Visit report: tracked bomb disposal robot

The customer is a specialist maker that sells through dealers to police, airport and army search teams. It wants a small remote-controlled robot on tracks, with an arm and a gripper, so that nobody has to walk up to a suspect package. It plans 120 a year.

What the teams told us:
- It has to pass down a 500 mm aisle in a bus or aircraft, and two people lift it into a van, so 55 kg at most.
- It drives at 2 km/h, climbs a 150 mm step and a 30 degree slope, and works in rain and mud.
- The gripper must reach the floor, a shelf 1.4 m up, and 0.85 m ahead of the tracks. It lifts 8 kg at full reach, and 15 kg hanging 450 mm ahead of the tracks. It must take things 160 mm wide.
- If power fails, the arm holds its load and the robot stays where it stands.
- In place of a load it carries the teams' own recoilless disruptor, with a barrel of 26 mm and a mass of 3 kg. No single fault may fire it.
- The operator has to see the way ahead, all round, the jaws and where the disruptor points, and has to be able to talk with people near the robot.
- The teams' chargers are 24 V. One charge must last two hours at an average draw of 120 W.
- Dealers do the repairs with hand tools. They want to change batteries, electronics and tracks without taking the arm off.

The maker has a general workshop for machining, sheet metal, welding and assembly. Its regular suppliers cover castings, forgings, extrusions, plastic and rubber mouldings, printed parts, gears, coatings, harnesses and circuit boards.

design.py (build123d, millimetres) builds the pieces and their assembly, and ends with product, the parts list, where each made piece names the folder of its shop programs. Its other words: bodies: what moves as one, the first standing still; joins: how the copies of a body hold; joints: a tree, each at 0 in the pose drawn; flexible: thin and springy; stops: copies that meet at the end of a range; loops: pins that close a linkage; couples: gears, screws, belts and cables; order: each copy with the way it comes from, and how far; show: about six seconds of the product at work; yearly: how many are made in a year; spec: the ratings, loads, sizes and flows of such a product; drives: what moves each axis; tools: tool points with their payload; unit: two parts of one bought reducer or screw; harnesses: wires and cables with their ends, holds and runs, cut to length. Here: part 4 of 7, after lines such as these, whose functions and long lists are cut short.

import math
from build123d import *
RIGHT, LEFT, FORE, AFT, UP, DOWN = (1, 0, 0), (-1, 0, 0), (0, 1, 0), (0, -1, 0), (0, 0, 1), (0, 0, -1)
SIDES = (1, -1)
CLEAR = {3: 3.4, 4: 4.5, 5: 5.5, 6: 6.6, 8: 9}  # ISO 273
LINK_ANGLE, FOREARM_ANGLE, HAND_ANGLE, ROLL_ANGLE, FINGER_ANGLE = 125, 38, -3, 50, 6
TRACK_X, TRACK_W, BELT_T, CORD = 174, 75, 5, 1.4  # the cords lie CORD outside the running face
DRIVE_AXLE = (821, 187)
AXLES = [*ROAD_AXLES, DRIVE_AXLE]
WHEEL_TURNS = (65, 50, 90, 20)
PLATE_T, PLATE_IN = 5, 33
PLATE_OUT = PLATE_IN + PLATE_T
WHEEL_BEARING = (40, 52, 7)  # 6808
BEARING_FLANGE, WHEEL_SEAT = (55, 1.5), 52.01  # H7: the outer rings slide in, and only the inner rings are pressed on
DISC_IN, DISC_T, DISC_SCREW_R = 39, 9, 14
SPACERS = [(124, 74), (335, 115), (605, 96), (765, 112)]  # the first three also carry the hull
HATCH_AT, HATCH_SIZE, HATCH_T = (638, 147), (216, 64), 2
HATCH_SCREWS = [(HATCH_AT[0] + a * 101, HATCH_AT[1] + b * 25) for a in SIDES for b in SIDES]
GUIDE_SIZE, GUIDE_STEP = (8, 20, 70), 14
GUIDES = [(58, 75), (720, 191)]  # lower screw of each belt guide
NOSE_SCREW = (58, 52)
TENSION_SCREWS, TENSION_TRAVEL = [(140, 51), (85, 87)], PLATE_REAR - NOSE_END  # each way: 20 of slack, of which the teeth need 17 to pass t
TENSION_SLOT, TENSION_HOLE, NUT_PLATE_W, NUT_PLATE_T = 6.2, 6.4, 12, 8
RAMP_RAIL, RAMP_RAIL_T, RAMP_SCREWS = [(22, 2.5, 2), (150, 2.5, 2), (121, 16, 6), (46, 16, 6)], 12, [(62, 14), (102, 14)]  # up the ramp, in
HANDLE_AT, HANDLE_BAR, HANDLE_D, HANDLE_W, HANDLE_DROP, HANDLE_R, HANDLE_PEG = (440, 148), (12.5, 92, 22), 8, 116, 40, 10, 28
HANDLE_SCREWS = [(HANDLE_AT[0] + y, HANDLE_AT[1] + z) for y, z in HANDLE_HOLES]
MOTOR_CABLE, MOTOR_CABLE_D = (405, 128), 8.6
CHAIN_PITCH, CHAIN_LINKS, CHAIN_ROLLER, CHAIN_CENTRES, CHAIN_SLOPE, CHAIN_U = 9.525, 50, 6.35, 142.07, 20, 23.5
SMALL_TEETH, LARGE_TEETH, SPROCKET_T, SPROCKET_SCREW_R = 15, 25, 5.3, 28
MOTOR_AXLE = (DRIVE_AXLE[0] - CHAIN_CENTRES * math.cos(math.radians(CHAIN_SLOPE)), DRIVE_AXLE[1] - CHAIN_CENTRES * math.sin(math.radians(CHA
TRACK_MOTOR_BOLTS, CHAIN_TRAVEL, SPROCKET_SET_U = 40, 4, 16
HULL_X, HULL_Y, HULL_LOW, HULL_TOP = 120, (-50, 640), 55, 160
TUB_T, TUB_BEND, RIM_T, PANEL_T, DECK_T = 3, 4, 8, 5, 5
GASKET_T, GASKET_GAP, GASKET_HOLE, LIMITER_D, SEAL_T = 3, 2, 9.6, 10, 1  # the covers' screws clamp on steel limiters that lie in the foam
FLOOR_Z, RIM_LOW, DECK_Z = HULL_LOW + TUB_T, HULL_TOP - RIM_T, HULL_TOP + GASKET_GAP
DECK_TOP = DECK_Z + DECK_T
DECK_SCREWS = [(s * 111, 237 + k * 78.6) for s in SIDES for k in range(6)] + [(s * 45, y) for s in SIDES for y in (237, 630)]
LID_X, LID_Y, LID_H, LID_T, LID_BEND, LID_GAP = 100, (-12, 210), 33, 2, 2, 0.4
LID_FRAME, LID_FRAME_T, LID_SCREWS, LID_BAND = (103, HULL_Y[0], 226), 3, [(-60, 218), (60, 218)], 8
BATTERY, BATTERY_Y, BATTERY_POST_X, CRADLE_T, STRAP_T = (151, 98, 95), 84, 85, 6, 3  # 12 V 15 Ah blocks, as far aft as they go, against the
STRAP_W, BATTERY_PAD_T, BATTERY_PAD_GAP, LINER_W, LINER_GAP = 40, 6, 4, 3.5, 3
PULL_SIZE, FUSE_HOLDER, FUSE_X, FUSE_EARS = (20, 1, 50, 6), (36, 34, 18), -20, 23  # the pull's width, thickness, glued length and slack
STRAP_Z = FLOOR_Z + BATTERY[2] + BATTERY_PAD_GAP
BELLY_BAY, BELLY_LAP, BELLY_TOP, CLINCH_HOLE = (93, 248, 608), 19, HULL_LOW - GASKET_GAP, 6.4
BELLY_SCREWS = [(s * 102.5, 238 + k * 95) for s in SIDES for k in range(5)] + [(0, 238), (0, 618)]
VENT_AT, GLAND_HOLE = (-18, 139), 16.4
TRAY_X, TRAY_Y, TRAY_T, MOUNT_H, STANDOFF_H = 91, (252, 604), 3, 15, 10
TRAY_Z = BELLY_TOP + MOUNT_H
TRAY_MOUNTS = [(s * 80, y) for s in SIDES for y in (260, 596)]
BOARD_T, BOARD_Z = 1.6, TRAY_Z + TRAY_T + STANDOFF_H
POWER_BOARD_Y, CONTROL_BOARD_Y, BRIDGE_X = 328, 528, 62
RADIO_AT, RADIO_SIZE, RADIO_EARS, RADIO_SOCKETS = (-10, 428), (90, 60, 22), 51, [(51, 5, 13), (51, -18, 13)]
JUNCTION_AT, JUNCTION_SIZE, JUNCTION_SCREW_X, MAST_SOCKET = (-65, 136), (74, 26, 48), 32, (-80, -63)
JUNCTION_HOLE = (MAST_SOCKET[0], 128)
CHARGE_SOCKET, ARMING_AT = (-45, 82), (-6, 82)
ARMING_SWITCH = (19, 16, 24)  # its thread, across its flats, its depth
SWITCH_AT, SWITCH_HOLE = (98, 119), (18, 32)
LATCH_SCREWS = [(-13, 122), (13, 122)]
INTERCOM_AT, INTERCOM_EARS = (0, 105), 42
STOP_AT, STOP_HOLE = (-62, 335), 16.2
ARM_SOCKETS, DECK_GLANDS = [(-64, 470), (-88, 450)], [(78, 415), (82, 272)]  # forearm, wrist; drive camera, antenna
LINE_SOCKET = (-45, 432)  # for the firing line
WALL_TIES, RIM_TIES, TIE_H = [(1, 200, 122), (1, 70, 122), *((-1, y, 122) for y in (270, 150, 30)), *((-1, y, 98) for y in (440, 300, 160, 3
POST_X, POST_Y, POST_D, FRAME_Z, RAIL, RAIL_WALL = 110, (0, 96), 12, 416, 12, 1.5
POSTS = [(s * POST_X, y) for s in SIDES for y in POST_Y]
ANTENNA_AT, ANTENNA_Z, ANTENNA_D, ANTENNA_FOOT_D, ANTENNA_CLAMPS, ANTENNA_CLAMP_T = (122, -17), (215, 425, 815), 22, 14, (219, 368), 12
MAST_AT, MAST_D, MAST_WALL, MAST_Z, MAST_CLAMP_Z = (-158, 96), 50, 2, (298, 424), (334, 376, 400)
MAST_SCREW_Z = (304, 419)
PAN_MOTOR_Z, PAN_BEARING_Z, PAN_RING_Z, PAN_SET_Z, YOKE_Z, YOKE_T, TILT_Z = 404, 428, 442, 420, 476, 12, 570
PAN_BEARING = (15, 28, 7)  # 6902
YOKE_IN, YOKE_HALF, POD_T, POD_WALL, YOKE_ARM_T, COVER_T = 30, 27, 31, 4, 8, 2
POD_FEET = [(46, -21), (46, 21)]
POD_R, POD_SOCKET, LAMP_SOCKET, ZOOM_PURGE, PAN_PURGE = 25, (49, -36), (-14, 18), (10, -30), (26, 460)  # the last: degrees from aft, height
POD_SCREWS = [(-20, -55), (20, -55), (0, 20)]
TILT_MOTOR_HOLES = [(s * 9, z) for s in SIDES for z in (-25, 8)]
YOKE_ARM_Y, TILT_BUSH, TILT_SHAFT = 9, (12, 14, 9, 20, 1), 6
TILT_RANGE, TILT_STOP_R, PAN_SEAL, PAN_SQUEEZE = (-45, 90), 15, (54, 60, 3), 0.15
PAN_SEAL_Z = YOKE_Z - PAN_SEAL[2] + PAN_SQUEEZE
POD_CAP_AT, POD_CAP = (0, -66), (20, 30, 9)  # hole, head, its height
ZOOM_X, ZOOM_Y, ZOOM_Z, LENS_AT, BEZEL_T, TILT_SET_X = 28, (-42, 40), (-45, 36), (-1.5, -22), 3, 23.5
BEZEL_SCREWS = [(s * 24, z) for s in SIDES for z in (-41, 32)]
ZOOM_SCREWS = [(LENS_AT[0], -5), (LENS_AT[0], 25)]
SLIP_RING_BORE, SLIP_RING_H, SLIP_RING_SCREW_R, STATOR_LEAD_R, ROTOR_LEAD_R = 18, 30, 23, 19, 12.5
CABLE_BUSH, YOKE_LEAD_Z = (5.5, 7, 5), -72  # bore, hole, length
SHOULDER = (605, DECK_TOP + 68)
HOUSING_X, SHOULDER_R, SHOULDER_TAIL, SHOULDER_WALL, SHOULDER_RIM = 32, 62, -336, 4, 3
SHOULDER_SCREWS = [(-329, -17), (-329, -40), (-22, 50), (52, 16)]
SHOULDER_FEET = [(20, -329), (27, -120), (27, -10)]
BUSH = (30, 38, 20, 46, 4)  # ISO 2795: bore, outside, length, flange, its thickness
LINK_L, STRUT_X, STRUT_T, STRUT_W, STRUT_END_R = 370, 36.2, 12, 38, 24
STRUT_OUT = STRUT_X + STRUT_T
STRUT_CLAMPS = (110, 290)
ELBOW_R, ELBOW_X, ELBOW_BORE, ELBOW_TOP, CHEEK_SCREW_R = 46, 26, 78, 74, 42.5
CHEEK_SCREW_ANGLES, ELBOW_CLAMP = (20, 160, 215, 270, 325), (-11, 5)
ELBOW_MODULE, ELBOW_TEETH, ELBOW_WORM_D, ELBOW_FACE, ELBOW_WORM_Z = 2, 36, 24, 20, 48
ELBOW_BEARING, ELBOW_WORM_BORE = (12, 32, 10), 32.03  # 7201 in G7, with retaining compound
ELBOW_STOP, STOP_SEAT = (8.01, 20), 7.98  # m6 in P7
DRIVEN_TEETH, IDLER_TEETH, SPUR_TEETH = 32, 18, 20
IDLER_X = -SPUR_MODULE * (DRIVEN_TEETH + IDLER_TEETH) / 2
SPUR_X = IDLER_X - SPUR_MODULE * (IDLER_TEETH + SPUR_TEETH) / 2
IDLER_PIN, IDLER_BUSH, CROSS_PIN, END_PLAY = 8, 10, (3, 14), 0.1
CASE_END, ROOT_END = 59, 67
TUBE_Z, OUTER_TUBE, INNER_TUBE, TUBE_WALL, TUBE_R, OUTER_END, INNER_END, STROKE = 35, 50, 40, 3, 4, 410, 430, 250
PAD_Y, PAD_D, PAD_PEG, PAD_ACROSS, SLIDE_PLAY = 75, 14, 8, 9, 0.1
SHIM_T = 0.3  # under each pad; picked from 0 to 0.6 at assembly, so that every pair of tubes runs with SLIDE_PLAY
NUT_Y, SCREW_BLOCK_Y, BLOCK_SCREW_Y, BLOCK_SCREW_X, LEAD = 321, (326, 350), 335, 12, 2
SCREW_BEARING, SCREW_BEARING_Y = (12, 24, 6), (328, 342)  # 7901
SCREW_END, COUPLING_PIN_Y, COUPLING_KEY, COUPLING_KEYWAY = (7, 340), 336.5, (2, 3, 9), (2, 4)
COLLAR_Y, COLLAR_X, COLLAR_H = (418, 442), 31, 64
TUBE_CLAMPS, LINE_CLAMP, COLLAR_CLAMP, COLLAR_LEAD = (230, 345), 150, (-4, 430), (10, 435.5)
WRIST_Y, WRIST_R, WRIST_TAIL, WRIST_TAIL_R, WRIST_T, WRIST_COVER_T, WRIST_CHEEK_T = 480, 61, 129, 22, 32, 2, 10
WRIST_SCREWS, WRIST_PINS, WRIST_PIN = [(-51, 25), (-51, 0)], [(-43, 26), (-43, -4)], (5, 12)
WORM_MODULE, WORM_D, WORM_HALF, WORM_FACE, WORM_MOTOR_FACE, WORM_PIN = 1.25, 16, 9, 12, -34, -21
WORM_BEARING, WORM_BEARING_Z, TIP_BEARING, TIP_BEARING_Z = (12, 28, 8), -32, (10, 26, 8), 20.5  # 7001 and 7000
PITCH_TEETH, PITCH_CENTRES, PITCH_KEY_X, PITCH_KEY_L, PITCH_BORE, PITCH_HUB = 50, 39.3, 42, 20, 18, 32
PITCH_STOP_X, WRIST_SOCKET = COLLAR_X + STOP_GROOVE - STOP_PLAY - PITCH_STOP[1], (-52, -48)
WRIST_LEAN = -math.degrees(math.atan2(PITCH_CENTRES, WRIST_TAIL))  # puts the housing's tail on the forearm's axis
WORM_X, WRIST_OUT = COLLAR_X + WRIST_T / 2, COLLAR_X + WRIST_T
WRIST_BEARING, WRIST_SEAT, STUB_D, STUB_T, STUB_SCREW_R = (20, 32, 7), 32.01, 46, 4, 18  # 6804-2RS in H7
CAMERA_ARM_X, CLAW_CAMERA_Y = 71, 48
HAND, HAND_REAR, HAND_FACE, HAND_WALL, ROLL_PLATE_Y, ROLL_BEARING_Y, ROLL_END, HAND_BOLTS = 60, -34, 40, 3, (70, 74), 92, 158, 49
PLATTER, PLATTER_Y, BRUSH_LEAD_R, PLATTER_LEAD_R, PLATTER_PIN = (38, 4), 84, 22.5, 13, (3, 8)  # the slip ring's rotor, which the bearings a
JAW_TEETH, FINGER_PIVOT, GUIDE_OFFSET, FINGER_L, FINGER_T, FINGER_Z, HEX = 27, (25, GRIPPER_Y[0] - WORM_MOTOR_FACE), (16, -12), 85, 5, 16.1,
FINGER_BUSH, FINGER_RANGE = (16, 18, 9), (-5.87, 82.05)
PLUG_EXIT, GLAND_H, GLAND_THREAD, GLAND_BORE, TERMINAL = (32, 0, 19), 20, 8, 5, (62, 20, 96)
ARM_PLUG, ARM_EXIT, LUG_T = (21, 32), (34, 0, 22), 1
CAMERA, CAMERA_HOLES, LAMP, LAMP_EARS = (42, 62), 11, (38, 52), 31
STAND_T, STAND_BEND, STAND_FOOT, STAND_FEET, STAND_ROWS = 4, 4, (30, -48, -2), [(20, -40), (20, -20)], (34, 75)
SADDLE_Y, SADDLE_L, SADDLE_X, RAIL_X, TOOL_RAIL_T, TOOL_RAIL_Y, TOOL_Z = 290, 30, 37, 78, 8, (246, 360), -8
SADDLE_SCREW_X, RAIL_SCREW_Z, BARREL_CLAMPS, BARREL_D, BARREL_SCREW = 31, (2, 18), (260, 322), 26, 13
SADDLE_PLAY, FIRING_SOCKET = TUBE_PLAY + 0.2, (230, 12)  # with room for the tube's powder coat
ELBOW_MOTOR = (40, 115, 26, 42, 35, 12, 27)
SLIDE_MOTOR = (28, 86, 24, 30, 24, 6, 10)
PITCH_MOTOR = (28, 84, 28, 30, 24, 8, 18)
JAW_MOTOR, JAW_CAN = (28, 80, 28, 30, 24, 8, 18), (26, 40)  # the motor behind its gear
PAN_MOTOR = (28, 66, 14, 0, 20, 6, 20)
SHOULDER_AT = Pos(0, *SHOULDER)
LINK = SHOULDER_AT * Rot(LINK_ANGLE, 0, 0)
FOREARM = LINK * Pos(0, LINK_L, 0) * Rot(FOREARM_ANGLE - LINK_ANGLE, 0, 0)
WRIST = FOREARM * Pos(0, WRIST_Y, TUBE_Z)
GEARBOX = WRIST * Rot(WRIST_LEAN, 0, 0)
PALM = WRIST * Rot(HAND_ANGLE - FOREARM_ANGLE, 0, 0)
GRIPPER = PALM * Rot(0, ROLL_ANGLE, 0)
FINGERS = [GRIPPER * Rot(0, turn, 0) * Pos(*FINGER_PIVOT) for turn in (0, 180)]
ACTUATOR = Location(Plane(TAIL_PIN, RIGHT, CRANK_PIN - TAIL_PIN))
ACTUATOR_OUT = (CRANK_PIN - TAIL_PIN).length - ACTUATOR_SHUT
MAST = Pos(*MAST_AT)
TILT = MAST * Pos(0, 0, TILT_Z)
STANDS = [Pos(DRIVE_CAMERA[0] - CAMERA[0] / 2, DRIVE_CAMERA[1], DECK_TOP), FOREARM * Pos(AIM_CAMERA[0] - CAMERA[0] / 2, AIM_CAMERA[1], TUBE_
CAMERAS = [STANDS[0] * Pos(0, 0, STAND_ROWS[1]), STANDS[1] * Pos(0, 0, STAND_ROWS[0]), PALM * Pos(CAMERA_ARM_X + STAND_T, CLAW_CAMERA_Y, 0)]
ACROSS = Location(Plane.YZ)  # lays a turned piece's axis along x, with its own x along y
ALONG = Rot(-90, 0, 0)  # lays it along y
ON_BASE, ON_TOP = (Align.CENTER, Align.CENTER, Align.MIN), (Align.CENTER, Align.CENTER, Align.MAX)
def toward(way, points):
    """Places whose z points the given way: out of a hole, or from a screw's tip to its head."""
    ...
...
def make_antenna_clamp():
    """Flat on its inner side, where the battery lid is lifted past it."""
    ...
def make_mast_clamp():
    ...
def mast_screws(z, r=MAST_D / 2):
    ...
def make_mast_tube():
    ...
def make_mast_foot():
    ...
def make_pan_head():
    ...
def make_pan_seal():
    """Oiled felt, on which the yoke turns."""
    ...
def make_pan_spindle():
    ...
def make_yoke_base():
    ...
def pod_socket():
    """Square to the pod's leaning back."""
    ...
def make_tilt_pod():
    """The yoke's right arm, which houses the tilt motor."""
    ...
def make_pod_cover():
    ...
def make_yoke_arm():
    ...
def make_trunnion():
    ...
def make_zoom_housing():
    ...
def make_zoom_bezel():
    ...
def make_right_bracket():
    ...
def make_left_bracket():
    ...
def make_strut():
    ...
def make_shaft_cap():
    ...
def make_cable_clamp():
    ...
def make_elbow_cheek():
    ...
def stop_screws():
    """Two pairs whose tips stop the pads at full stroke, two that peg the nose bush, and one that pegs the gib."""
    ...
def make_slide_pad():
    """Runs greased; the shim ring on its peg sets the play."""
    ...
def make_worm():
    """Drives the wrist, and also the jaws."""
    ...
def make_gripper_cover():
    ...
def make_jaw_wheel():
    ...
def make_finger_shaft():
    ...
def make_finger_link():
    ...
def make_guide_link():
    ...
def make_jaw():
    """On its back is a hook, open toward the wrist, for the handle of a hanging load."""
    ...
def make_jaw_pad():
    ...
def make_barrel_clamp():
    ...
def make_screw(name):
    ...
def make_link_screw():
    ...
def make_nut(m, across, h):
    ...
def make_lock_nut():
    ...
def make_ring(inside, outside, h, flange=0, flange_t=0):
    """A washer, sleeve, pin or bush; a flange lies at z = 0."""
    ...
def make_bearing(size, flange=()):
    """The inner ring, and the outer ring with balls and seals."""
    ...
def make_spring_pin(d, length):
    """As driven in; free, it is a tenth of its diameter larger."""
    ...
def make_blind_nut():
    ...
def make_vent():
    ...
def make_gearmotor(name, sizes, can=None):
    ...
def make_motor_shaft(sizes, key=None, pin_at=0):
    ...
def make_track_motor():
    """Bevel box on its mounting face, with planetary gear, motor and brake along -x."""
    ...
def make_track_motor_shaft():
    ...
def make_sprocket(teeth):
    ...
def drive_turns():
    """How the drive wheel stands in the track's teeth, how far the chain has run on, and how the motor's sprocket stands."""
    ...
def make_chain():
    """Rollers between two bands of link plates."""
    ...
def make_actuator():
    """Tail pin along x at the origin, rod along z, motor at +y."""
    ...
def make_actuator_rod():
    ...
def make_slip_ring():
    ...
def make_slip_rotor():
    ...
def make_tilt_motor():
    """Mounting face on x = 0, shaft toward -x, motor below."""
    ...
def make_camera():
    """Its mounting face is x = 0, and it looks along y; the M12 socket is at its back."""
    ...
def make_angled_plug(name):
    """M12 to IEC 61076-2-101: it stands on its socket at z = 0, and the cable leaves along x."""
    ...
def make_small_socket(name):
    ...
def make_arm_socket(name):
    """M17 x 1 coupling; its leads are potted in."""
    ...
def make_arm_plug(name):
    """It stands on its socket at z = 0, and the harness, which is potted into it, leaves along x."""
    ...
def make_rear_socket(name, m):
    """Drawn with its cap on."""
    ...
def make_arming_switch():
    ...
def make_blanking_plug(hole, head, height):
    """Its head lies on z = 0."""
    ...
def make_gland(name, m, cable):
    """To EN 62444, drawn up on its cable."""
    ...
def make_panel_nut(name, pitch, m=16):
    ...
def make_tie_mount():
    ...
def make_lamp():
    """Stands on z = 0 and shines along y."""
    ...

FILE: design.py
def make_zoom_block():
    with BuildPart() as camera:
        with BuildSketch(front(ZOOM_Y[1] - 6)):
            panel(LENS_AT[0] - 19, LENS_AT[0] + 19, ZOOM_Z[0] + 4, -6, 8)
        extrude(amount=54)
        bore(on_y(ZOOM_Y[1] - 6, [LENS_AT], FORE), 24, 3)
        tap("Zoom block", on_z(ZOOM_Z[0] + 4, ZOOM_SCREWS, DOWN), 3, 5)
    return camera.part


def make_antenna():
    low, step, top = ANTENNA_Z
    with BuildPart() as antenna:
        rod(ANTENNA_D, step, top)
        fillet(antenna.edges().filter_by(GeomType.CIRCLE), 3)
        rod(ANTENNA_FOOT_D + 4, ANTENNA_CLAMPS[1] + ANTENNA_CLAMP_T, step + 3)
        rod(ANTENNA_FOOT_D - 0.1, low, step)
    return antenna.part


def make_battery():
    with BuildPart() as battery:
        with BuildSketch():
            RectangleRounded(*BATTERY[:2], 2)
        extrude(amount=BATTERY[2])
        for s in SIDES:
            rod(12, BATTERY[2], TERMINAL[2], (TERMINAL[0], s * TERMINAL[1]))
        tap("Battery", on_z(TERMINAL[2], [(TERMINAL[0], s * TERMINAL[1]) for s in SIDES]), 5, 9)
    return battery.part


def make_battery_pull():
    """Webbing that lies slack over a battery, and is stuck to both of its ends."""
    (w, t, glued, slack), half = PULL_SIZE, BATTERY[0] / 2
    with BuildPart() as pull:
        with BuildSketch(Plane.XZ):
            panel(-half - t, half + t, 0, BATTERY[2] + slack, 4 + t)
            panel(-half, half, 0, BATTERY[2] + slack - t, 4, Mode.SUBTRACT)
            panel(-100, 100, 0, BATTERY[2] - glued, mode=Mode.SUBTRACT)
        extrude(amount=w / 2, both=True)
    return pull.part

def make_fuse_holder():
    """Its two leads leave along x."""
    with BuildPart() as holder:
        with BuildSketch():
            RectangleRounded(*FUSE_HOLDER[:2], 3)
        extrude(amount=FUSE_HOLDER[2])
        with BuildSketch():
            SlotCenterToCenter(2 * FUSE_EARS, 10)
            circles([(s * FUSE_EARS, 0) for s in SIDES], CLEAR[4])
        extrude(amount=3)
    return holder.part


def make_radio():
    with BuildPart() as radio:
        with BuildSketch():
            RectangleRounded(*RADIO_SIZE[:2], 3)
        extrude(amount=RADIO_SIZE[2])
        with BuildSketch():
            RectangleRounded(2 * RADIO_EARS + 9, 50, 3)
            circles([(s * RADIO_EARS, s * 20) for s in SIDES], CLEAR[3])
        extrude(amount=2)
        (x, y, z), aerial = RADIO_SOCKETS
        block((0, x), (y - 8, y + 8), (z - 3.5, z + 3.5))
        with Locations(toward(RIGHT, [aerial])):
            Cylinder(3.2, 8, align=ON_TOP)
    return radio.part


def make_rubber_mount():
    with BuildPart() as mount:
        rod(15, 0, MOUNT_H)
        tap("Rubber mount", on_z(MOUNT_H, [(0, 0)]) + on_z(0, [(0, 0)], DOWN), 4, 6.5, blind=False)
    return mount.part


def make_standoff():
    thread("Standoff", on_z(STANDOFF_H, [(0, 0)]), 3, STANDOFF_H)
    return make_nut(3, 5.5, STANDOFF_H)


def make_main_switch():
    with BuildPart() as switch:
        with BuildSketch(Plane.XZ):
            RectangleRounded(32, 46, 3)
        extrude(amount=4)
        block((-7, 7), (-4, -2), (-13, 13), Mode.SUBTRACT)
        with BuildSketch(Plane.YZ):
            Polygon((-1, -12), (-1, 12), (-4, 12), (-5, 0), (-9, -12), align=None)
        extrude(amount=6, both=True)
        with BuildSketch(Plane.XZ):
            RectangleRounded(*SWITCH_HOLE, 1)
        extrude(amount=-26)
        with BuildSketch(Plane.YZ):  # its wings, sprung out behind the panel
            Polygon(*((y, s * (SWITCH_HOLE[1] / 2 + out)) for s in SIDES for y, out in ((PANEL_T + 12, -0.6), (PANEL_T, 0.6))[::s]), align=None)
        extrude(amount=4, both=True)
    return switch.part


def make_stop_button():
    with BuildPart() as button:
        rod(30, 13, 27)
        fillet(button.edges().group_by(Axis.Z)[-1], 5)
        rod(20, 0, 5)
        rod(16, -12, 13)
        rod(15, -28, -12)
    thread("Stop button", on_z(0, [(0, 0)]), 16, 12, male=True, pitch=1)
    return button.part


def make_latch():
    """Shut; its hook lies on the lid's frame."""
    z, top = LATCH_SCREWS[0][1], DECK_Z + LID_FRAME_T
    with BuildPart() as latch:
        with BuildSketch(Plane.XZ):
            panel(-19, 19, z - 7, z + 7, 3)
            circles(LATCH_SCREWS, CLEAR[4])
        extrude(amount=2)
        with BuildSketch(Plane.YZ):
            Polygon((-8, z - 18), (-6, z - 18), (0, z - 7), (0, z + 18), (-12, z + 18), align=None)
        extrude(amount=8, both=True)
        block((-7, 7), (-7, -4), (z + 18, top + 2))
        block((-7, 7), (-7, 8), (top, top + 2))
    return latch.part


def make_intercom():
    with BuildPart() as intercom:
        with BuildSketch(Plane.XZ):
            RectangleRounded(2 * INTERCOM_EARS + 12, 56, 8)
            circles([(s * INTERCOM_EARS, 0) for s in SIDES], CLEAR[4])
        extrude(amount=-3)
        with BuildSketch(Plane.XZ):
            RectangleRounded(70, 52, 8)
        extrude(amount=-16)
        for z in range(-15, 16, 6):
            block((-24, 24), (14, 16), (z - 1, z + 1), Mode.SUBTRACT)
    return intercom.part


def make_knob(name, stud):
    """Star knob on a stud, whose tip is at z = 0."""
    with BuildPart() as knob:
        with BuildSketch(Plane.XY.offset(stud + 8)):
            Circle(15)
            circles(ring_of(18, range(0, 360, 60)), 12)
        extrude(amount=10)
        rod(14, stud, stud + 8)
        rod(8, 0, stud)
    thread(name, on_z(stud, [(0, 0)]), 8, stud, male=True)
    return knob.part


# Every screw goes in with medium-strength thread locker, which also seals the holes that are tapped right through.
SCREWS = {
    "Disc screw": "ISO7380 M5x16", "Spacer screw": "ISO7380 M8x20", "Hull screw": "ISO4762 M8x40", "Track motor screw": "ISO7380 M6x16",
    "Sprocket screw": "ISO7380 M5x20", "Sprocket set screw": "ISO4026 M5x8", "Hatch screw": "ISO7380 M4x6", "Rear guide screw": "ISO7380 M5x25",
    "Front guide screw": "ISO7380 M5x14", "Nose screw": "ISO7380 M5x16", "Tension screw": "ISO4762 M6x90", "Jack screw": "ISO4017 M8x35",
    "Handle screw": "ISO10642 M6x30", "Deck screw": "ISO7380 M5x16", "Lid screw": "ISO4762 M5x12", "Cradle screw": "ISO7380 M5x20",
    "Strap screw": "ISO7380 M5x12", "Mount screw": "ISO7380 M4x8", "Board screw": "ISO7380 M3x6", "Radio screw": "ISO7380 M3x5", "Belly screw": "ISO7380 M5x12",
    "Junction screw": "ISO4762 M4x25", "Panel screw": "ISO7380 M4x8", "Stand screw": "ISO7380 M3x8", "Camera screw": "ISO7380 M4x10",
    "Lamp screw": "ISO4762 M4x8", "Post screw": "ISO4762 M6x20", "Antenna set screw": "ISO4762 M5x10", "Post set screw": "ISO4026 M6x8",
    "Mast clamp screw": "ISO4762 M5x20", "Mast screw": "ISO7380 M4x8", "Pan motor screw": "ISO4762 M3x10", "Shaft set screw": "ISO4026 M4x5",
    "Slip ring screw": "ISO4762 M3x6", "Yoke screw": "ISO4762 M5x45", "Pod foot screw": "ISO4762 M4x20", "Yoke arm screw": "ISO7380 M4x16",
    "Tilt motor screw": "ISO10642 M3x8", "Pod screw": "ISO7380 M3x8", "Tilt set screw": "ISO4026 M5x8", "Zoom screw": "ISO7380 M3x8", "Tilt stop": "ISO4762 M4x6", "Rotor screw": "ISO7380 M3x20",
    "Bezel screw": "ISO7380 M3x10", "Bracket screw": "ISO4762 M5x35", "Foot screw": "ISO4762 M5x16", "Cap screw": "ISO7380 M8x20",
    "Cross screw": "ISO7380 M6x25", "Clamp screw": "ISO7380 M3x16", "Tube clamp screw": "ISO7380 M3x12", "Cheek screw": "ISO7380 M3x12", "Case screw": "ISO4762 M5x16",
    "Upper root screw": "ISO4762 M6x35", "Lower root screw": "ISO4762 M6x20", "Motor screw": "ISO4762 M3x8", "Stop screw": "ISO7380 M3x5",
    "Block screw": "ISO10642 M3x8", "Wrist screw": "ISO4762 M6x20", "Pitch cover screw": "ISO7380 M3x8", "Hood screw": "TAPPING 2.9x9.5",
    "Stub screw": "ISO10642 M4x10", "End screw": "ISO7380 M5x12", "Roll motor screw": "ISO10642 M3x10", "Hand screw": "ISO4762 M4x50",
    "Spindle screw": "ISO4762 M4x16", "Gripper cover screw": "ISO7380 M3x8", "Saddle screw": "ISO4762 M5x16", "Rail screw": "ISO4762 M5x16",
    "Terminal screw": "ISO7380 M5x8", "Fuse screw": "ISO7380 M4x6", "Ramp screw": "ISO7380 M5x16", "Gib screw": "ISO4026 M4x5", "Purge screw": "ISO7380 M5x8",
}


# ---------------------------------------------------------------- places

def in_track(s, u, at, turn=0, way=1):
    """A place in the track frame of side s, u outward of its middle; its z points outward, or inward with way = -1."""
    return Location(Plane((s * (TRACK_X + u), *at), (0, math.cos(math.radians(turn)), math.sin(math.radians(turn))), (s * way, 0, 0)))


def on_plate(s, face, points, proud=0):
    """Places on the outer (face = 1) or the inner (face = -1) plate of a track frame."""
    return [in_track(s, face * (PLATE_OUT + proud), at, way=face) for at in points]


def within(frame, places):
    return [frame * place for place in places]


FACES = (-1, 1)
DRIVE_TURN, _, MOTOR_TURN = drive_turns()
WHEELS = [(s, at, turn) for s in SIDES for at, turn in zip(AXLES, (*WHEEL_TURNS, DRIVE_TURN))]
ROAD_WHEELS, DRIVE_WHEELS = [w for w in WHEELS if w[1] != DRIVE_AXLE], [w for w in WHEELS if w[1] == DRIVE_AXLE]
WHEEL_BEARINGS = [in_track(s, face * (PLATE_IN - BEARING_FLANGE[1]), at, way=face) for s, at, _ in WHEELS for face in FACES]
ROLL_BEARINGS = within(PALM, on_y(ROLL_BEARING_Y, [(0, 0)], FORE) + on_y(ROLL_END + BEARING_FLANGE[1], [(0, 0)], AFT))
ELBOW_HUB = LINK * Pos(0, LINK_L, 0)
ELBOW_WORM_TURN = 90 + ELBOW_TEETH * (LINK_ANGLE - FOREARM_ANGLE - 90)
SPUR_AXES = [FOREARM * Pos(x, 0, ELBOW_WORM_Z) * ALONG for x in (0, IDLER_X, SPUR_X)]
SPURS = [axis * Rot(0, 0, turn) for axis, turn in zip(SPUR_AXES, (ELBOW_WORM_TURN, (180 - DRIVEN_TEETH * ELBOW_WORM_TURN) / IDLER_TEETH, DRIVEN_TEETH * ELBOW_WORM_TURN / SPUR_TEETH))]
TUBE_AXIS = FOREARM * Pos(0, 0, TUBE_Z) * ALONG
WORM_AXES = [GEARBOX * Pos(WORM_X, 0, -PITCH_CENTRES) * ALONG, GRIPPER * Pos(0, FINGER_PIVOT[1], 0) * ALONG]
WORMS = [WORM_AXES[0] * Rot(0, 0, -90 - PITCH_TEETH * (HAND_ANGLE - FOREARM_ANGLE - WRIST_LEAN + 90)), WORM_AXES[1] * Rot(0, 0, -JAW_TEETH * FINGER_ANGLE)]
TURNED_OVER = Rot(180, 0, 0)
FLANGE_MOTORS = [(SPUR_AXES[2] * Pos(0, 0, ROOT_END) * TURNED_OVER, ELBOW_MOTOR), (TUBE_AXIS * Pos(0, 0, SCREW_BLOCK_Y[1]) * TURNED_OVER, SLIDE_MOTOR),
                 (WORM_AXES[0] * Pos(0, 0, WORM_MOTOR_FACE), PITCH_MOTOR), (WORM_AXES[1] * Pos(0, 0, WORM_MOTOR_FACE), JAW_MOTOR)]
STUBS = [PALM * ACROSS, PALM * ACROSS * TURNED_OVER]
FINGER_LINKS = [finger * Rot(0, 0, -FINGER_ANGLE) * Rot(0, turn, 0) for finger in FINGERS for turn in (0, 180)]
SLIP_RINGS = [PALM * ALONG * Pos(0, 0, ROLL_PLATE_Y[1]), MAST * Pos(0, 0, PAN_RING_Z)]
SHAFT_CAPS = [place for hub in (LINK, ELBOW_HUB) for s in SIDES for place in within(hub, on_x(s * STRUT_OUT, [(0, 0)]))]
STOP_SCREWS = within(FOREARM, stop_screws())
END_SCREWS = [STUBS[0] * Pos(0, 0, CAMERA_ARM_X + STAND_T), *(link * Pos(0, 0, FINGER_Z + FINGER_T) for link in FINGER_LINKS)]
SET_SCREWS = [STUBS[0] * on_y(PITCH_BORE / 2 + 5, [(0, WORM_X + 10.5)], FORE)[0], MAST * on_x(7.5, [(0, PAN_SET_Z)])[0]]
CROSS_PINS = [worm * on_x(-CROSS_PIN[1] / 2, [(0, WORM_PIN)], RIGHT)[0] for worm in WORMS] + within(TUBE_AXIS, on_y(-CROSS_PIN[1] / 2, [(0, COUPLING_PIN_Y)], FORE))
MAST_SOCKETS = [Pos(*MAST_SOCKET, JUNCTION_AT[1] + JUNCTION_SIZE[2] / 2) * Rot(0, 0, 175), MAST * Pos(0, 0, MAST_Z[0] - 4) * Rot(0, 0, 250) * TURNED_OVER]
MAST_PLUGS = [socket * Pos(0, 0, 4) for socket in MAST_SOCKETS]
ARM_JACKS = [*(Pos(*at, DECK_TOP) * Rot(0, 0, 90) for at in ARM_SOCKETS), WRIST * Location(Plane((-COLLAR_X - WRIST_CHEEK_T, *WRIST_SOCKET), (0, -0.5, -1), LEFT))]
ARM_PLUGS = [socket * Pos(0, 0, 4) for socket in ARM_JACKS]
LINE_JACK = Pos(*LINE_SOCKET, DECK_TOP) * Rot(0, 0, 90)
LINE_PLUG, FIRING_JACK = LINE_JACK * Pos(0, 0, 4), FOREARM * on_x(RAIL_X + TOOL_RAIL_T, [FIRING_SOCKET])[0]
CAMERA_PLUGS = [camera * Location(Plane((CAMERA[0] / 2, -CAMERA[1] / 2, 0), way, AFT)) for camera, way in zip(CAMERAS, ((-0.2, 0, -1), (-1, 0, 0.2), (-0.2, 0, -1)))]
LAMPS = [STANDS[1] * Pos(0, -1, STAND_ROWS[1]) * Rot(0, 90, 0), TILT * Pos(0, 0, ZOOM_Z[1])]
LAMP_PLUGS = [TILT * pod_socket() * Pos(0, 0, 4), LAMPS[1] * Location(Plane((-LAMP[0] / 2, *LAMP_SOCKET), (0, -1, -0.3), LEFT))]
CABLE_CLAMPS = [*(LINK * Pos(-STRUT_OUT, y, 0) * Rot(0, -90, 0) for y in STRUT_CLAMPS), FOREARM * Pos(*ELBOW_CLAMP, ELBOW_TOP),
                *(FOREARM * Pos(-OUTER_TUBE / 2, y, TUBE_Z) * Rot(0, -90, 0) for y in TUBE_CLAMPS), FOREARM * Pos(*COLLAR_CLAMP, TUBE_Z - COLLAR_H / 2) * Rot(180, 0, 90),
                FOREARM * Pos(OUTER_TUBE / 2, LINE_CLAMP, TUBE_Z) * Rot(0, 90, 180)]
BARRELS = [FOREARM * Pos(RAIL_X + TOOL_RAIL_T, y, TOOL_Z) for y in BARREL_CLAMPS]
TIE_MOUNTS = [*(Pos(s * (HULL_X - TUB_T), y, z) * Rot(0, -90 * s, 0) for s, y, z in WALL_TIES), *(Pos(*at, HULL_TOP) for at in RIM_TIES)]
WIRE_SEALS = [MAST * Pos(0, -ROTOR_LEAD_R - 1, YOKE_Z + 2), TILT * on_x(-32, [(0, 0)])[0], STUBS[1] * Pos(0, 0, 34), on_y(HULL_Y[0] - 0.5, [JUNCTION_HOLE], FORE)[0]]
CABLE_BUSHES = [PALM * on_y(ROLL_PLATE_Y[1], [(-BRUSH_LEAD_R, 0)], AFT)[0], TILT * on_x(-YOKE_IN - 1.5, [(0, YOKE_LEAD_Z)])[0], FOREARM * Pos(*COLLAR_LEAD, TUBE_Z - COLLAR_H / 2)]
BATTERIES, FUSE_AT = [Pos(0, BATTERY_Y + s * BATTERY[1] / 2, FLOOR_Z) for s in SIDES], Pos(FUSE_X, BATTERY_Y, STRAP_Z + STRAP_T)
TERMINALS = [at * Pos(TERMINAL[0], s * TERMINAL[1], TERMINAL[2]) for at in BATTERIES for s in SIDES]
TYPE_PLATES = [SHOULDER_AT * Rot(68, 0, 0), FOREARM * Pos(SPUR_X, 136, ELBOW_WORM_Z) * Rot(0, 40, 90)]
LID_TOP, BATTERY_POSTS = DECK_Z + LID_FRAME_T, [(s * BATTERY_POST_X, BATTERY_Y) for s in SIDES]
HEAD_SEALS = {  # bonded seals under the screws that pierce the hull
    "Deck": on_z(DECK_TOP, DECK_SCREWS), "Lid": on_z(LID_TOP, LID_SCREWS), "Cradle": on_z(HULL_LOW, BATTERY_POSTS, DOWN), "Mount": on_z(BELLY_TOP - TUB_T, TRAY_MOUNTS, DOWN),
    "Post": on_z(RIM_LOW, POSTS, DOWN), "Hull": [at for s in SIDES for at in on_x(s * (HULL_X - TUB_T), SPACERS[:3], (-s, 0, 0))]}
SEALED = {name: [at * Pos(0, 0, SEAL_T) for at in places] for name, places in HEAD_SEALS.items()}

if __name__ == "__main__":
    screw = {name: make_screw(size) for name, size in SCREWS.items()}
    outer_plate, inner_plate, nose_plate, tension_block, plate_spacer, hull_spacer = make_outer_plate(), make_inner_plate(), make_nose_plate(), make_tension_block(), make_plate_spacer(), make_hull_spacer()
    axle, road_wheel, drive_wheel, road_disc, drive_disc, track = make_axle(), make_road_wheel(), make_drive_wheel(), make_road_disc(), make_drive_disc(), make_track()
    hatch, belt_guide, handle_bar, handle, battery_post, camera_stand = make_hatch(), make_belt_guide(), make_handle_bar(), make_handle(), make_battery_post(), make_camera_stand()
    track_motor, track_motor_shaft, motor_sprocket, wheel_sprocket, chain = make_track_motor(), make_track_motor_shaft(), make_sprocket(SMALL_TEETH), make_sprocket(LARGE_TEETH), make_chain()
    frame_post, frame_rail, frame_tie, antenna_clamp, strut, shaft_cap = make_frame_post(), make_frame_rail(), make_frame_tie(), make_antenna_clamp(), make_strut(), make_shaft_cap()
    cable_clamp, elbow_cheek, nut_plate, slide_pad, worm, barrel_clamp = make_cable_clamp(), make_elbow_cheek(), make_nut_plate(), make_slide_pad(), make_worm(), make_barrel_clamp()
    gripper_cover, jaw_wheel, finger_shaft, finger_link, guide_link, jaw, jaw_pad = make_gripper_cover(), make_jaw_wheel(), make_finger_shaft(), make_finger_link(), make_guide_link(), make_jaw(), make_jaw_pad()
    wheel_bearing, elbow_bearing, screw_bearing = make_bearing(WHEEL_BEARING, BEARING_FLANGE), make_bearing(ELBOW_BEARING), make_bearing(SCREW_BEARING)
    worm_bearing, tip_bearing, wrist_bearing, pan_bearing = make_bearing(WORM_BEARING), make_bearing(TIP_BEARING), make_bearing(WRIST_BEARING), make_bearing(PAN_BEARING)
    arm_bush, finger_bush, large_washer, link_screw, clamp_knob = make_ring(*BUSH), make_ring(*FINGER_BUSH), make_ring(5.3, 15, 1.2), make_link_screw(), make_knob("Clamp knob", 20)
    battery, rubber_mount, standoff, battery_pull, mast_socket = make_battery(), make_rubber_mount(), make_standoff(), make_battery_pull(), make_small_socket("Mast socket")
    wrist_socket, wrist_plug, track_cords, elbow_stop = make_arm_socket("Wrist socket"), make_arm_plug("Wrist plug"), make_track_cords(), make_ring(0, *ELBOW_STOP)
    gland, motor_gland, gland_nut = make_gland("Gland", 12, GLAND_BORE), make_gland("Motor gland", 16, MOTOR_CABLE_D), make_panel_nut("Gland nut", 1.5)
    camera, lamp, camera_plug, mast_plug, ramp_rail, lock_nut = make_camera(), make_lamp(), make_angled_plug("Camera plug"), make_angled_plug("Mast plug"), make_ramp_rail(), make_lock_nut()
    tie_mount, wire_seal, cable_bush, pad_shim = make_tie_mount(), make_ring(3.2, 7.8, 6), make_ring(CABLE_BUSH[0], CABLE_BUSH[1] + 0.2, CABLE_BUSH[2]), make_ring(PAD_PEG, PAD_D, SHIM_T)
    blind_nut, limiter, vent, stop_washer, cross_pin, wrist_pin = make_blind_nut(), make_ring(5.3, LIMITER_D, GASKET_GAP), make_vent(), make_ring(3.2, 7, 0.5), make_spring_pin(*CROSS_PIN), make_spring_pin(*WRIST_PIN)
    bonded_seal = {m: make_ring(m + 0.7, outside, SEAL_T) for m, outside in ((4, 8), (5, 10), (6, 11), (8, 14))}
    plate_u = PLATE_IN + PLATE_T / 2

    assembly = Compound(children=[
        Pos() * make_hull_tub(),  # Hull tub-1
        Pos(0, HULL_Y[0], 0) * make_rear_panel(),  # Rear panel-1
        Pos(0, HULL_Y[1], 0) * make_front_panel(),  # Front panel-1
        Pos(0, 0, RIM_LOW) * make_hull_rim(),  # Hull rim-1
        Pos(0, 0, HULL_TOP) * make_deck_gasket(),  # Deck gasket-1
        Pos(0, 0, DECK_Z) * make_deck(),  # Deck-1
        *[at * screw["Deck screw"] for at in SEALED["Deck"]],  # Deck screw
        Pos(0, 0, BELLY_TOP - TUB_T) * make_belly_plate(),  # Belly plate-1
        Pos(0, 0, BELLY_TOP) * make_belly_gasket(),  # Belly gasket-1
        *[at * blind_nut for at in on_z(FLOOR_Z, BELLY_SCREWS)],  # Blind nut
        *[at * screw["Belly screw"] for at in on_z(BELLY_TOP - TUB_T, BELLY_SCREWS, DOWN)],  # Belly screw
        *[at * limiter for at in on_z(BELLY_TOP, BELLY_SCREWS) + on_z(HULL_TOP, DECK_SCREWS + LID_SCREWS)],  # Limiter
        *[at * bonded_seal[4] for at in HEAD_SEALS["Mount"]],  # Mount seal
        *[at * bonded_seal[5] for name in ("Cradle", "Lid", "Deck") for at in HEAD_SEALS[name]],  # Screw seal
        *[at * bonded_seal[6] for at in HEAD_SEALS["Post"]],  # Post seal
        *[at * bonded_seal[8] for at in HEAD_SEALS["Hull"]],  # Hull seal
        Pos(0, 0, HULL_TOP) * make_lid_gasket(),  # Lid gasket-1
        Pos(0, 0, DECK_Z) * make_lid_frame(),  # Lid frame-1
        Pos(0, sum(LID_Y) / 2, LID_TOP) * make_battery_lid(),  # Battery lid-1
        *[at * screw["Lid screw"] for at in SEALED["Lid"]],  # Lid screw
        Pos(0, HULL_Y[0], 0) * make_latch(),  # Latch-1
        Pos(INTERCOM_AT[0], HULL_Y[1], INTERCOM_AT[1]) * make_intercom(),  # Intercom-1
        *[at * screw["Panel screw"] for at in on_y(HULL_Y[0] - 2, LATCH_SCREWS, AFT) + on_y(HULL_Y[1] + 3, [(s * INTERCOM_EARS, INTERCOM_AT[1]) for s in SIDES], FORE)],  # Panel screw
        Pos(JUNCTION_AT[0], HULL_Y[0], JUNCTION_AT[1]) * make_junction_box(),  # Junction box-1
        *[at * screw["Junction screw"] for at in on_y(HULL_Y[0] - JUNCTION_SIZE[1] + 6, [(JUNCTION_AT[0] + s * JUNCTION_SCREW_X, JUNCTION_AT[1]) for s in SIDES], AFT)],  # Junction screw
        on_y(HULL_Y[0], [CHARGE_SOCKET], AFT)[0] * make_rear_socket("Charge socket", 16),  # Charge socket-1
        on_y(HULL_Y[0], [ARMING_AT], AFT)[0] * make_arming_switch(),  # Arming switch-1
        on_y(HULL_Y[0] + PANEL_T, [ARMING_AT], FORE)[0] * make_panel_nut("Arming switch nut", 1, ARMING_SWITCH[0]),  # Arming switch nut-1
        LINE_JACK * make_small_socket("Line socket"),  # Line socket-1
        LINE_PLUG * make_angled_plug("Line plug"),  # Line plug-1
        Pos(SWITCH_AT[0], HULL_Y[0], SWITCH_AT[1]) * make_main_switch(),  # Main switch-1
        Pos(*STOP_AT, DECK_TOP) * make_stop_button(),  # Stop button-1
        Pos(*STOP_AT, DECK_Z - 4) * make_panel_nut("Stop button nut", 1),  # Stop button nut-1
        *[at * gland for at in on_z(DECK_TOP, DECK_GLANDS)],  # Gland
        ARM_JACKS[0] * make_arm_socket("Forearm socket"),  # Forearm socket-1
        ARM_PLUGS[0] * make_arm_plug("Forearm plug"),  # Forearm plug-1
        *[at * wrist_socket for at in ARM_JACKS[1:]],  # Wrist socket
        *[at * wrist_plug for at in ARM_PLUGS[1:]],  # Wrist plug
        *[on_x(s * HULL_X, [MOTOR_CABLE])[0] * motor_gland for s in SIDES],  # Motor gland
        *[on_x(s * HULL_X, [VENT_AT])[0] * vent for s in SIDES],  # Vent
        *[on_x(s * (HULL_X - TUB_T), [at], (-s, 0, 0))[0] * gland_nut for at in (MOTOR_CABLE, VENT_AT) for s in SIDES],  # Gland nut
        *[at * tie_mount for at in TIE_MOUNTS],  # Tie mount
        *[at * wire_seal for at in WIRE_SEALS[:2]],  # Wire seal
        WIRE_SEALS[2] * make_ring(3, 14.3, 6),  # Wrist seal-1
        WIRE_SEALS[3] * make_ring(4, 14.3, 6),  # Panel grommet-1
        *[at * cable_bush for at in CABLE_BUSHES],  # Cable bush
        Pos(0, BATTERY_Y, FLOOR_Z) * make_battery_cradle(),  # Battery cradle-1
        Pos(0, BATTERY_Y, FLOOR_Z) * make_battery_liner(),  # Battery liner-1
        *[at * battery_post for at in on_z(FLOOR_Z + CRADLE_T, BATTERY_POSTS)],  # Battery post
        *[at * screw["Cradle screw"] for at in SEALED["Cradle"]],  # Cradle screw
        *[at * battery for at in BATTERIES],  # Battery
        *[at * battery_pull for at in BATTERIES],  # Battery pull
        *[at * Pos(0, 0, LUG_T) * screw["Terminal screw"] for at in TERMINALS],  # Terminal screw
        Pos(0, BATTERY_Y, STRAP_Z - BATTERY_PAD_T) * make_battery_pad(),  # Battery pad-1
        Pos(0, BATTERY_Y, STRAP_Z) * make_battery_strap(),  # Battery strap-1
        *[at * screw["Strap screw"] for at in on_z(STRAP_Z + STRAP_T, BATTERY_POSTS)],  # Strap screw
        FUSE_AT * make_fuse_holder(),  # Fuse holder-1
        *[FUSE_AT * Pos(s * FUSE_EARS, 0, 3) * screw["Fuse screw"] for s in SIDES],  # Fuse screw
        *[at * rubber_mount for at in on_z(BELLY_TOP, TRAY_MOUNTS)],  # Rubber mount
        Pos(0, 0, TRAY_Z) * make_electronics_tray(),  # Electronics tray-1
        *[at * screw["Mount screw"] for at in SEALED["Mount"] + on_z(TRAY_Z + TRAY_T, TRAY_MOUNTS)],  # Mount screw
        *[at * standoff for at in on_z(TRAY_Z + TRAY_T, board_holes())],  # Standoff
        Pos(0, POWER_BOARD_Y, BOARD_Z) * make_power_board(),  # Power board-1
        Pos(0, CONTROL_BOARD_Y, BOARD_Z) * make_control_board(),  # Control board-1
        *[at * screw["Board screw"] for at in on_z(TRAY_Z, board_holes(), DOWN) + on_z(BOARD_Z + BOARD_T, board_holes())],  # Board screw
        Pos(*RADIO_AT, TRAY_Z + TRAY_T) * make_radio(),  # Radio-1
        *[Pos(RADIO_AT[0] + s * RADIO_EARS, RADIO_AT[1] + s * 20, TRAY_Z + TRAY_T + 2) * screw["Radio screw"] for s in SIDES],  # Radio screw

        *[Pos(s * (TRACK_X - plate_u), 0, 0) * inner_plate for s in SIDES],  # Inner plate

        *[Pos(s * (TRACK_X + plate_u), 0, 0) * outer_plate for s in SIDES],  # Outer plate
        *[Pos(s * (TRACK_X + face * plate_u), 0, 0) * nose_plate for s in SIDES for face in FACES],  # Nose plate
        *[in_track(s, 0, at) * plate_spacer for s in SIDES for at in SPACERS],  # Plate spacer
        *[at * hull_spacer for s in SIDES for at in on_plate(s, -1, SPACERS[:3])],  # Hull spacer
        *[at * screw["Hull screw"] for at in SEALED["Hull"]],  # Hull screw
        *[at * screw["Spacer screw"] for s in SIDES for at in on_plate(s, 1, SPACERS) + on_plate(s, -1, SPACERS[3:])],  # Spacer screw
        *[Pos(s * TRACK_X, 0, 0) * tension_block for s in SIDES],  # Tension block
        *[at * screw["Tension screw"] for s in SIDES for at in on_plate(s, 1, TENSION_SCREWS)],  # Tension screw
        *[Pos(s * (TRACK_X - PLATE_OUT - NUT_PLATE_T / 2), 0, 0) * nut_plate for s in SIDES],  # Nut plate
        *[on_plate(s, face, [NOSE_SCREW])[0] * screw["Nose screw"] for s in SIDES for face in FACES],  # Nose screw
        *[Pos(s * TRACK_X, SPACERS[0][0] - 13.3, SPACERS[0][1]) * ALONG * screw["Jack screw"] for s in SIDES],  # Jack screw
        *[in_track(s, 0, at, turn) * axle for s, at, turn in WHEELS],  # Axle
        *[at * wheel_bearing[0] for at in WHEEL_BEARINGS + ROLL_BEARINGS],  # Flanged bearing inner
        *[at * wheel_bearing[1] for at in WHEEL_BEARINGS + ROLL_BEARINGS],  # Flanged bearing outer
        *[in_track(s, 0, at) * road_wheel for s, at, _ in ROAD_WHEELS],  # Road wheel
        *[in_track(s, 0, at, turn) * drive_wheel for s, at, turn in DRIVE_WHEELS],  # Drive wheel
        *[in_track(s, face * DISC_IN, at, turn, face) * road_disc for s, at, turn in ROAD_WHEELS for face in FACES],  # Road disc
        *[in_track(s, face * DISC_IN, at, turn, face) * drive_disc for s, at, turn in DRIVE_WHEELS for face in FACES],  # Drive disc
        *[in_track(s, face * (DISC_IN + DISC_T), at, turn, face) * Pos(k * DISC_SCREW_R, 0) * screw["Disc screw"] for s, at, turn in WHEELS for face in FACES for k in SIDES],  # Disc screw
        *[Pos(s * TRACK_X, 0, 0) * track for s in SIDES],  # Track
        *[Pos(s * TRACK_X, 0, 0) * track_cords for s in SIDES],  # Track cords
        *[in_track(s, -PLATE_IN, MOTOR_AXLE) * track_motor for s in SIDES],  # Track motor
        *[in_track(s, -PLATE_IN, MOTOR_AXLE, MOTOR_TURN) * track_motor_shaft for s in SIDES],  # Track motor shaft
        *[at * screw["Track motor screw"] for s in SIDES for at in on_plate(s, -1, square_of(TRACK_MOTOR_BOLTS, MOTOR_AXLE))],  # Track motor screw
        *[in_track(s, CHAIN_U, MOTOR_AXLE, MOTOR_TURN) * motor_sprocket for s in SIDES],  # Motor sprocket
        *[in_track(s, SPROCKET_SET_U, MOTOR_AXLE, MOTOR_TURN) * on_x(-15.5, [(0, 0)])[0] * screw["Sprocket set screw"] for s in SIDES],  # Sprocket set screw
        *[in_track(s, CHAIN_U, at, turn) * wheel_sprocket for s, at, turn in DRIVE_WHEELS],  # Wheel sprocket
        *[in_track(s, CHAIN_U + SPROCKET_T / 2, at, turn) * Pos(*p) * screw["Sprocket screw"] for s, at, turn in DRIVE_WHEELS for p in ring_of(SPROCKET_SCREW_R, range(0, 360, 72))],  # Sprocket screw
        *[in_track(s, CHAIN_U, MOTOR_AXLE, CHAIN_SLOPE, s) * chain for s in SIDES],  # Chain
        *[Pos(s * (TRACK_X + PLATE_OUT + HATCH_T / 2), *HATCH_AT) * hatch for s in SIDES],  # Hatch
        *[at * screw["Hatch screw"] for s in SIDES for at in on_plate(s, 1, HATCH_SCREWS, HATCH_T)],  # Hatch screw
        *[Pos(s * (TRACK_X + face * (PLATE_OUT + GUIDE_SIZE[0] / 2)), *at) * belt_guide for s in SIDES for face in FACES for at in GUIDES],  # Belt guide
        *[at * screw["Rear guide screw"] for s in SIDES for face in FACES for at in on_plate(s, face, guide_screws(GUIDES[0]), GUIDE_SIZE[0])],  # Rear guide screw
        *[at * screw["Front guide screw"] for s in SIDES for face in FACES for at in on_plate(s, face, guide_screws(GUIDES[1]), GUIDE_SIZE[0])],  # Front guide screw
        *[Pos(s * (TRACK_X + PLATE_OUT + HANDLE_D / 2 + 0.2), *HANDLE_AT) * handle for s in SIDES],  # Handle
        *[Pos(s * (TRACK_X + PLATE_OUT), *HANDLE_AT) * Rot(0, 0, 90 - 90 * s) * handle_bar for s in SIDES],  # Handle bar
        *[at * screw["Handle screw"] for s in SIDES for at in on_plate(s, 1, HANDLE_SCREWS, HANDLE_BAR[0] - 0.1)],  # Handle screw
        *[in_track(s, PLATE_IN, at, way=-1) * lock_nut for s in SIDES for at in HANDLE_SCREWS],  # Handle nut
        *[Pos(s * (TRACK_X + face * (PLATE_IN - RAMP_RAIL_T / 2)), 0, 0) * ramp_rail for s in SIDES for face in FACES],  # Ramp rail
        *[at * screw["Ramp screw"] for s in SIDES for face in FACES for at in on_plate(s, face, on_ramp(RAMP_SCREWS))],  # Ramp screw

        *[at * frame_post for at in on_z(HULL_TOP, POSTS)],  # Frame post
        *[at * screw["Post screw"] for at in SEALED["Post"]],  # Post screw
        *[Pos(0, y, FRAME_Z) * Rot(0, 0, turn) * frame_rail for y, turn in zip(POST_Y, (0, 180))],  # Frame rail
        *[Pos(s * POST_X, sum(POST_Y) / 2, FRAME_Z) * Rot(0, 0, s * 90) * frame_tie for s in SIDES],  # Frame tie
        *[Pos(POST_X, 0, z) * antenna_clamp for z in ANTENNA_CLAMPS],  # Antenna clamp
        Pos(*ANTENNA_AT) * make_antenna(),  # Antenna-1
        *[at * screw["Antenna set screw"] for at in on_y(POST_Y[1] + POST_D / 2 + 10, [(POST_X, z + ANTENNA_CLAMP_T / 2) for z in ANTENNA_CLAMPS], FORE)],  # Antenna set screw
        *[at * screw["Antenna set screw"] for at in on_y(ANTENNA_AT[1] - 16.95, [(ANTENNA_AT[0], z + ANTENNA_CLAMP_T / 2) for z in ANTENNA_CLAMPS], AFT)],  # Antenna set screw
        MAST * make_mast_clamp(),  # Mast clamp-1
        *[at * screw["Post set screw"] for at in on_x(14 - POST_X, [(MAST_AT[1], MAST_CLAMP_Z[0] + 12), (MAST_AT[1], MAST_CLAMP_Z[2] - 12)], RIGHT)],  # Post set screw
        MAST * on_x(-11, [(35, MAST_CLAMP_Z[2] - 12)])[0] * screw["Mast clamp screw"],  # Mast clamp screw-1
        MAST * make_mast_tube(),  # Mast tube-1
        MAST * make_mast_foot(),  # Mast foot-1
        MAST * make_pan_head(),  # Pan head-1
        MAST * Pos(0, 0, PAN_SEAL_Z) * make_pan_seal(),  # Pan seal-1
        *[MAST * at * screw["Mast screw"] for z in MAST_SCREW_Z for at in mast_screws(z)],  # Mast screw
        *[at * mast_socket for at in MAST_SOCKETS],  # Mast socket
        *[at * mast_plug for at in MAST_PLUGS],  # Mast plug
        MAST * Pos(0, 0, PAN_MOTOR_Z) * make_gearmotor("Pan motor", PAN_MOTOR),  # Pan motor-1
        MAST * Pos(0, 0, PAN_MOTOR_Z) * make_motor_shaft(PAN_MOTOR),  # Pan motor shaft-1
        *[MAST * at * screw["Pan motor screw"] for at in on_z(PAN_MOTOR_Z + 4, ring_of(PAN_MOTOR[4] / 2, range(45, 360, 90)))],  # Pan motor screw
        MAST * make_pan_spindle(),  # Pan spindle-1
        *[MAST * Pos(0, 0, PAN_BEARING_Z + k * PAN_BEARING[2]) * pan_bearing[0] for k in range(2)],  # Pan bearing inner
        *[MAST * Pos(0, 0, PAN_BEARING_Z + k * PAN_BEARING[2]) * pan_bearing[1] for k in range(2)],  # Pan bearing outer
        SLIP_RINGS[1] * make_slip_ring(),  # Slip ring-1
        SLIP_RINGS[1] * make_slip_rotor(),  # Slip ring rotor-1
        MAST * Pos(0, ROTOR_LEAD_R, YOKE_Z + YOKE_T) * screw["Rotor screw"],  # Rotor screw-1
        *[ring * at * screw["Slip ring screw"] for ring in SLIP_RINGS for at in on_z(2, ring_of(SLIP_RING_SCREW_R, (90, 270)))],  # Slip ring screw
        MAST * make_yoke_base(),  # Yoke base-1
        MAST * Pos(0, 0, YOKE_Z + YOKE_T - 6) * screw["Yoke screw"],  # Yoke screw-1
        TILT * make_tilt_pod(),  # Tilt pod-1
        *[MAST * at * screw["Pod foot screw"] for at in on_z(YOKE_Z, POD_FEET, DOWN)],  # Pod foot screw
        TILT * Pos(YOKE_IN + POD_T, 0, 0) * make_pod_cover(),  # Pod cover-1
        *[TILT * at * screw["Pod screw"] for at in on_x(YOKE_IN + POD_T + COVER_T, POD_SCREWS)],  # Pod screw
        TILT * on_x(YOKE_IN + POD_T + COVER_T, [POD_CAP_AT])[0] * make_blanking_plug(*POD_CAP),  # Pod cap-1
        TILT * Pos(YOKE_IN + POD_WALL, 0, 0) * make_tilt_motor(),  # Tilt motor-1
        TILT * Location(Plane((YOKE_IN + POD_WALL, 0, 0), UP, LEFT)) * make_motor_shaft((TILT_SHAFT, 16)),  # Tilt motor shaft-1
        *[TILT * at * screw["Tilt motor screw"] for at in on_x(YOKE_IN + 0.1, TILT_MOTOR_HOLES, LEFT)],  # Tilt motor screw
        TILT * make_yoke_arm(),  # Yoke arm-1
        *[MAST * at * screw["Yoke arm screw"] for at in on_x(-YOKE_IN - YOKE_ARM_T, [(s * YOKE_ARM_Y, YOKE_Z + YOKE_T / 2) for s in SIDES])],  # Yoke arm screw
        TILT * on_x(1 - YOKE_IN, [(0, 0)])[0] * make_ring(*TILT_BUSH),  # Tilt bush-1
        TILT * on_x(6 - ZOOM_X, [(0, 0)])[0] * make_trunnion(),  # Trunnion-1
        TILT * make_zoom_housing(),  # Zoom housing-1
        TILT * on_x(-ZOOM_X, [(-TILT_STOP_R, 0)])[0] * screw["Tilt stop"],  # Tilt stop-1
        TILT * Pos(TILT_SET_X, 0, 10.5) * screw["Tilt set screw"],  # Tilt set screw-1
        TILT * make_zoom_block(),  # Zoom block-1
        *[TILT * at * screw["Zoom screw"] for at in on_z(ZOOM_Z[0], ZOOM_SCREWS, DOWN)],  # Zoom screw
        TILT * Pos(0, ZOOM_Y[1], 0) * make_zoom_bezel(),  # Zoom bezel-1
        TILT * on_y(ZOOM_Y[1], [LENS_AT], AFT)[0] * make_ring(0, 36, 2),  # Zoom window-1
        *[TILT * at * screw["Bezel screw"] for at in on_y(ZOOM_Y[1] + BEZEL_T, BEZEL_SCREWS, FORE)],  # Bezel screw

        SHOULDER_AT * make_right_bracket(),  # Right bracket-1
        SHOULDER_AT * make_left_bracket(),  # Left bracket-1
        *[SHOULDER_AT * at * screw["Bracket screw"] for at in on_x(7 - HOUSING_X, SHOULDER_SCREWS)],  # Bracket screw
        *[at * screw["Foot screw"] for at in on_z(DECK_Z, [(s * x, SHOULDER[0] + y) for s in SIDES for x, y in SHOULDER_FEET], DOWN)],  # Foot screw
        *[hub * on_x(s * (HOUSING_X + BUSH[4]), [(0, 0)], (-s, 0, 0))[0] * arm_bush for hub in (SHOULDER_AT, FOREARM) for s in SIDES],  # Arm bush
        ACTUATOR * make_actuator(),  # Actuator-1
        ACTUATOR * Pos(0, 0, ACTUATOR_OUT) * make_actuator_rod(),  # Actuator rod-1
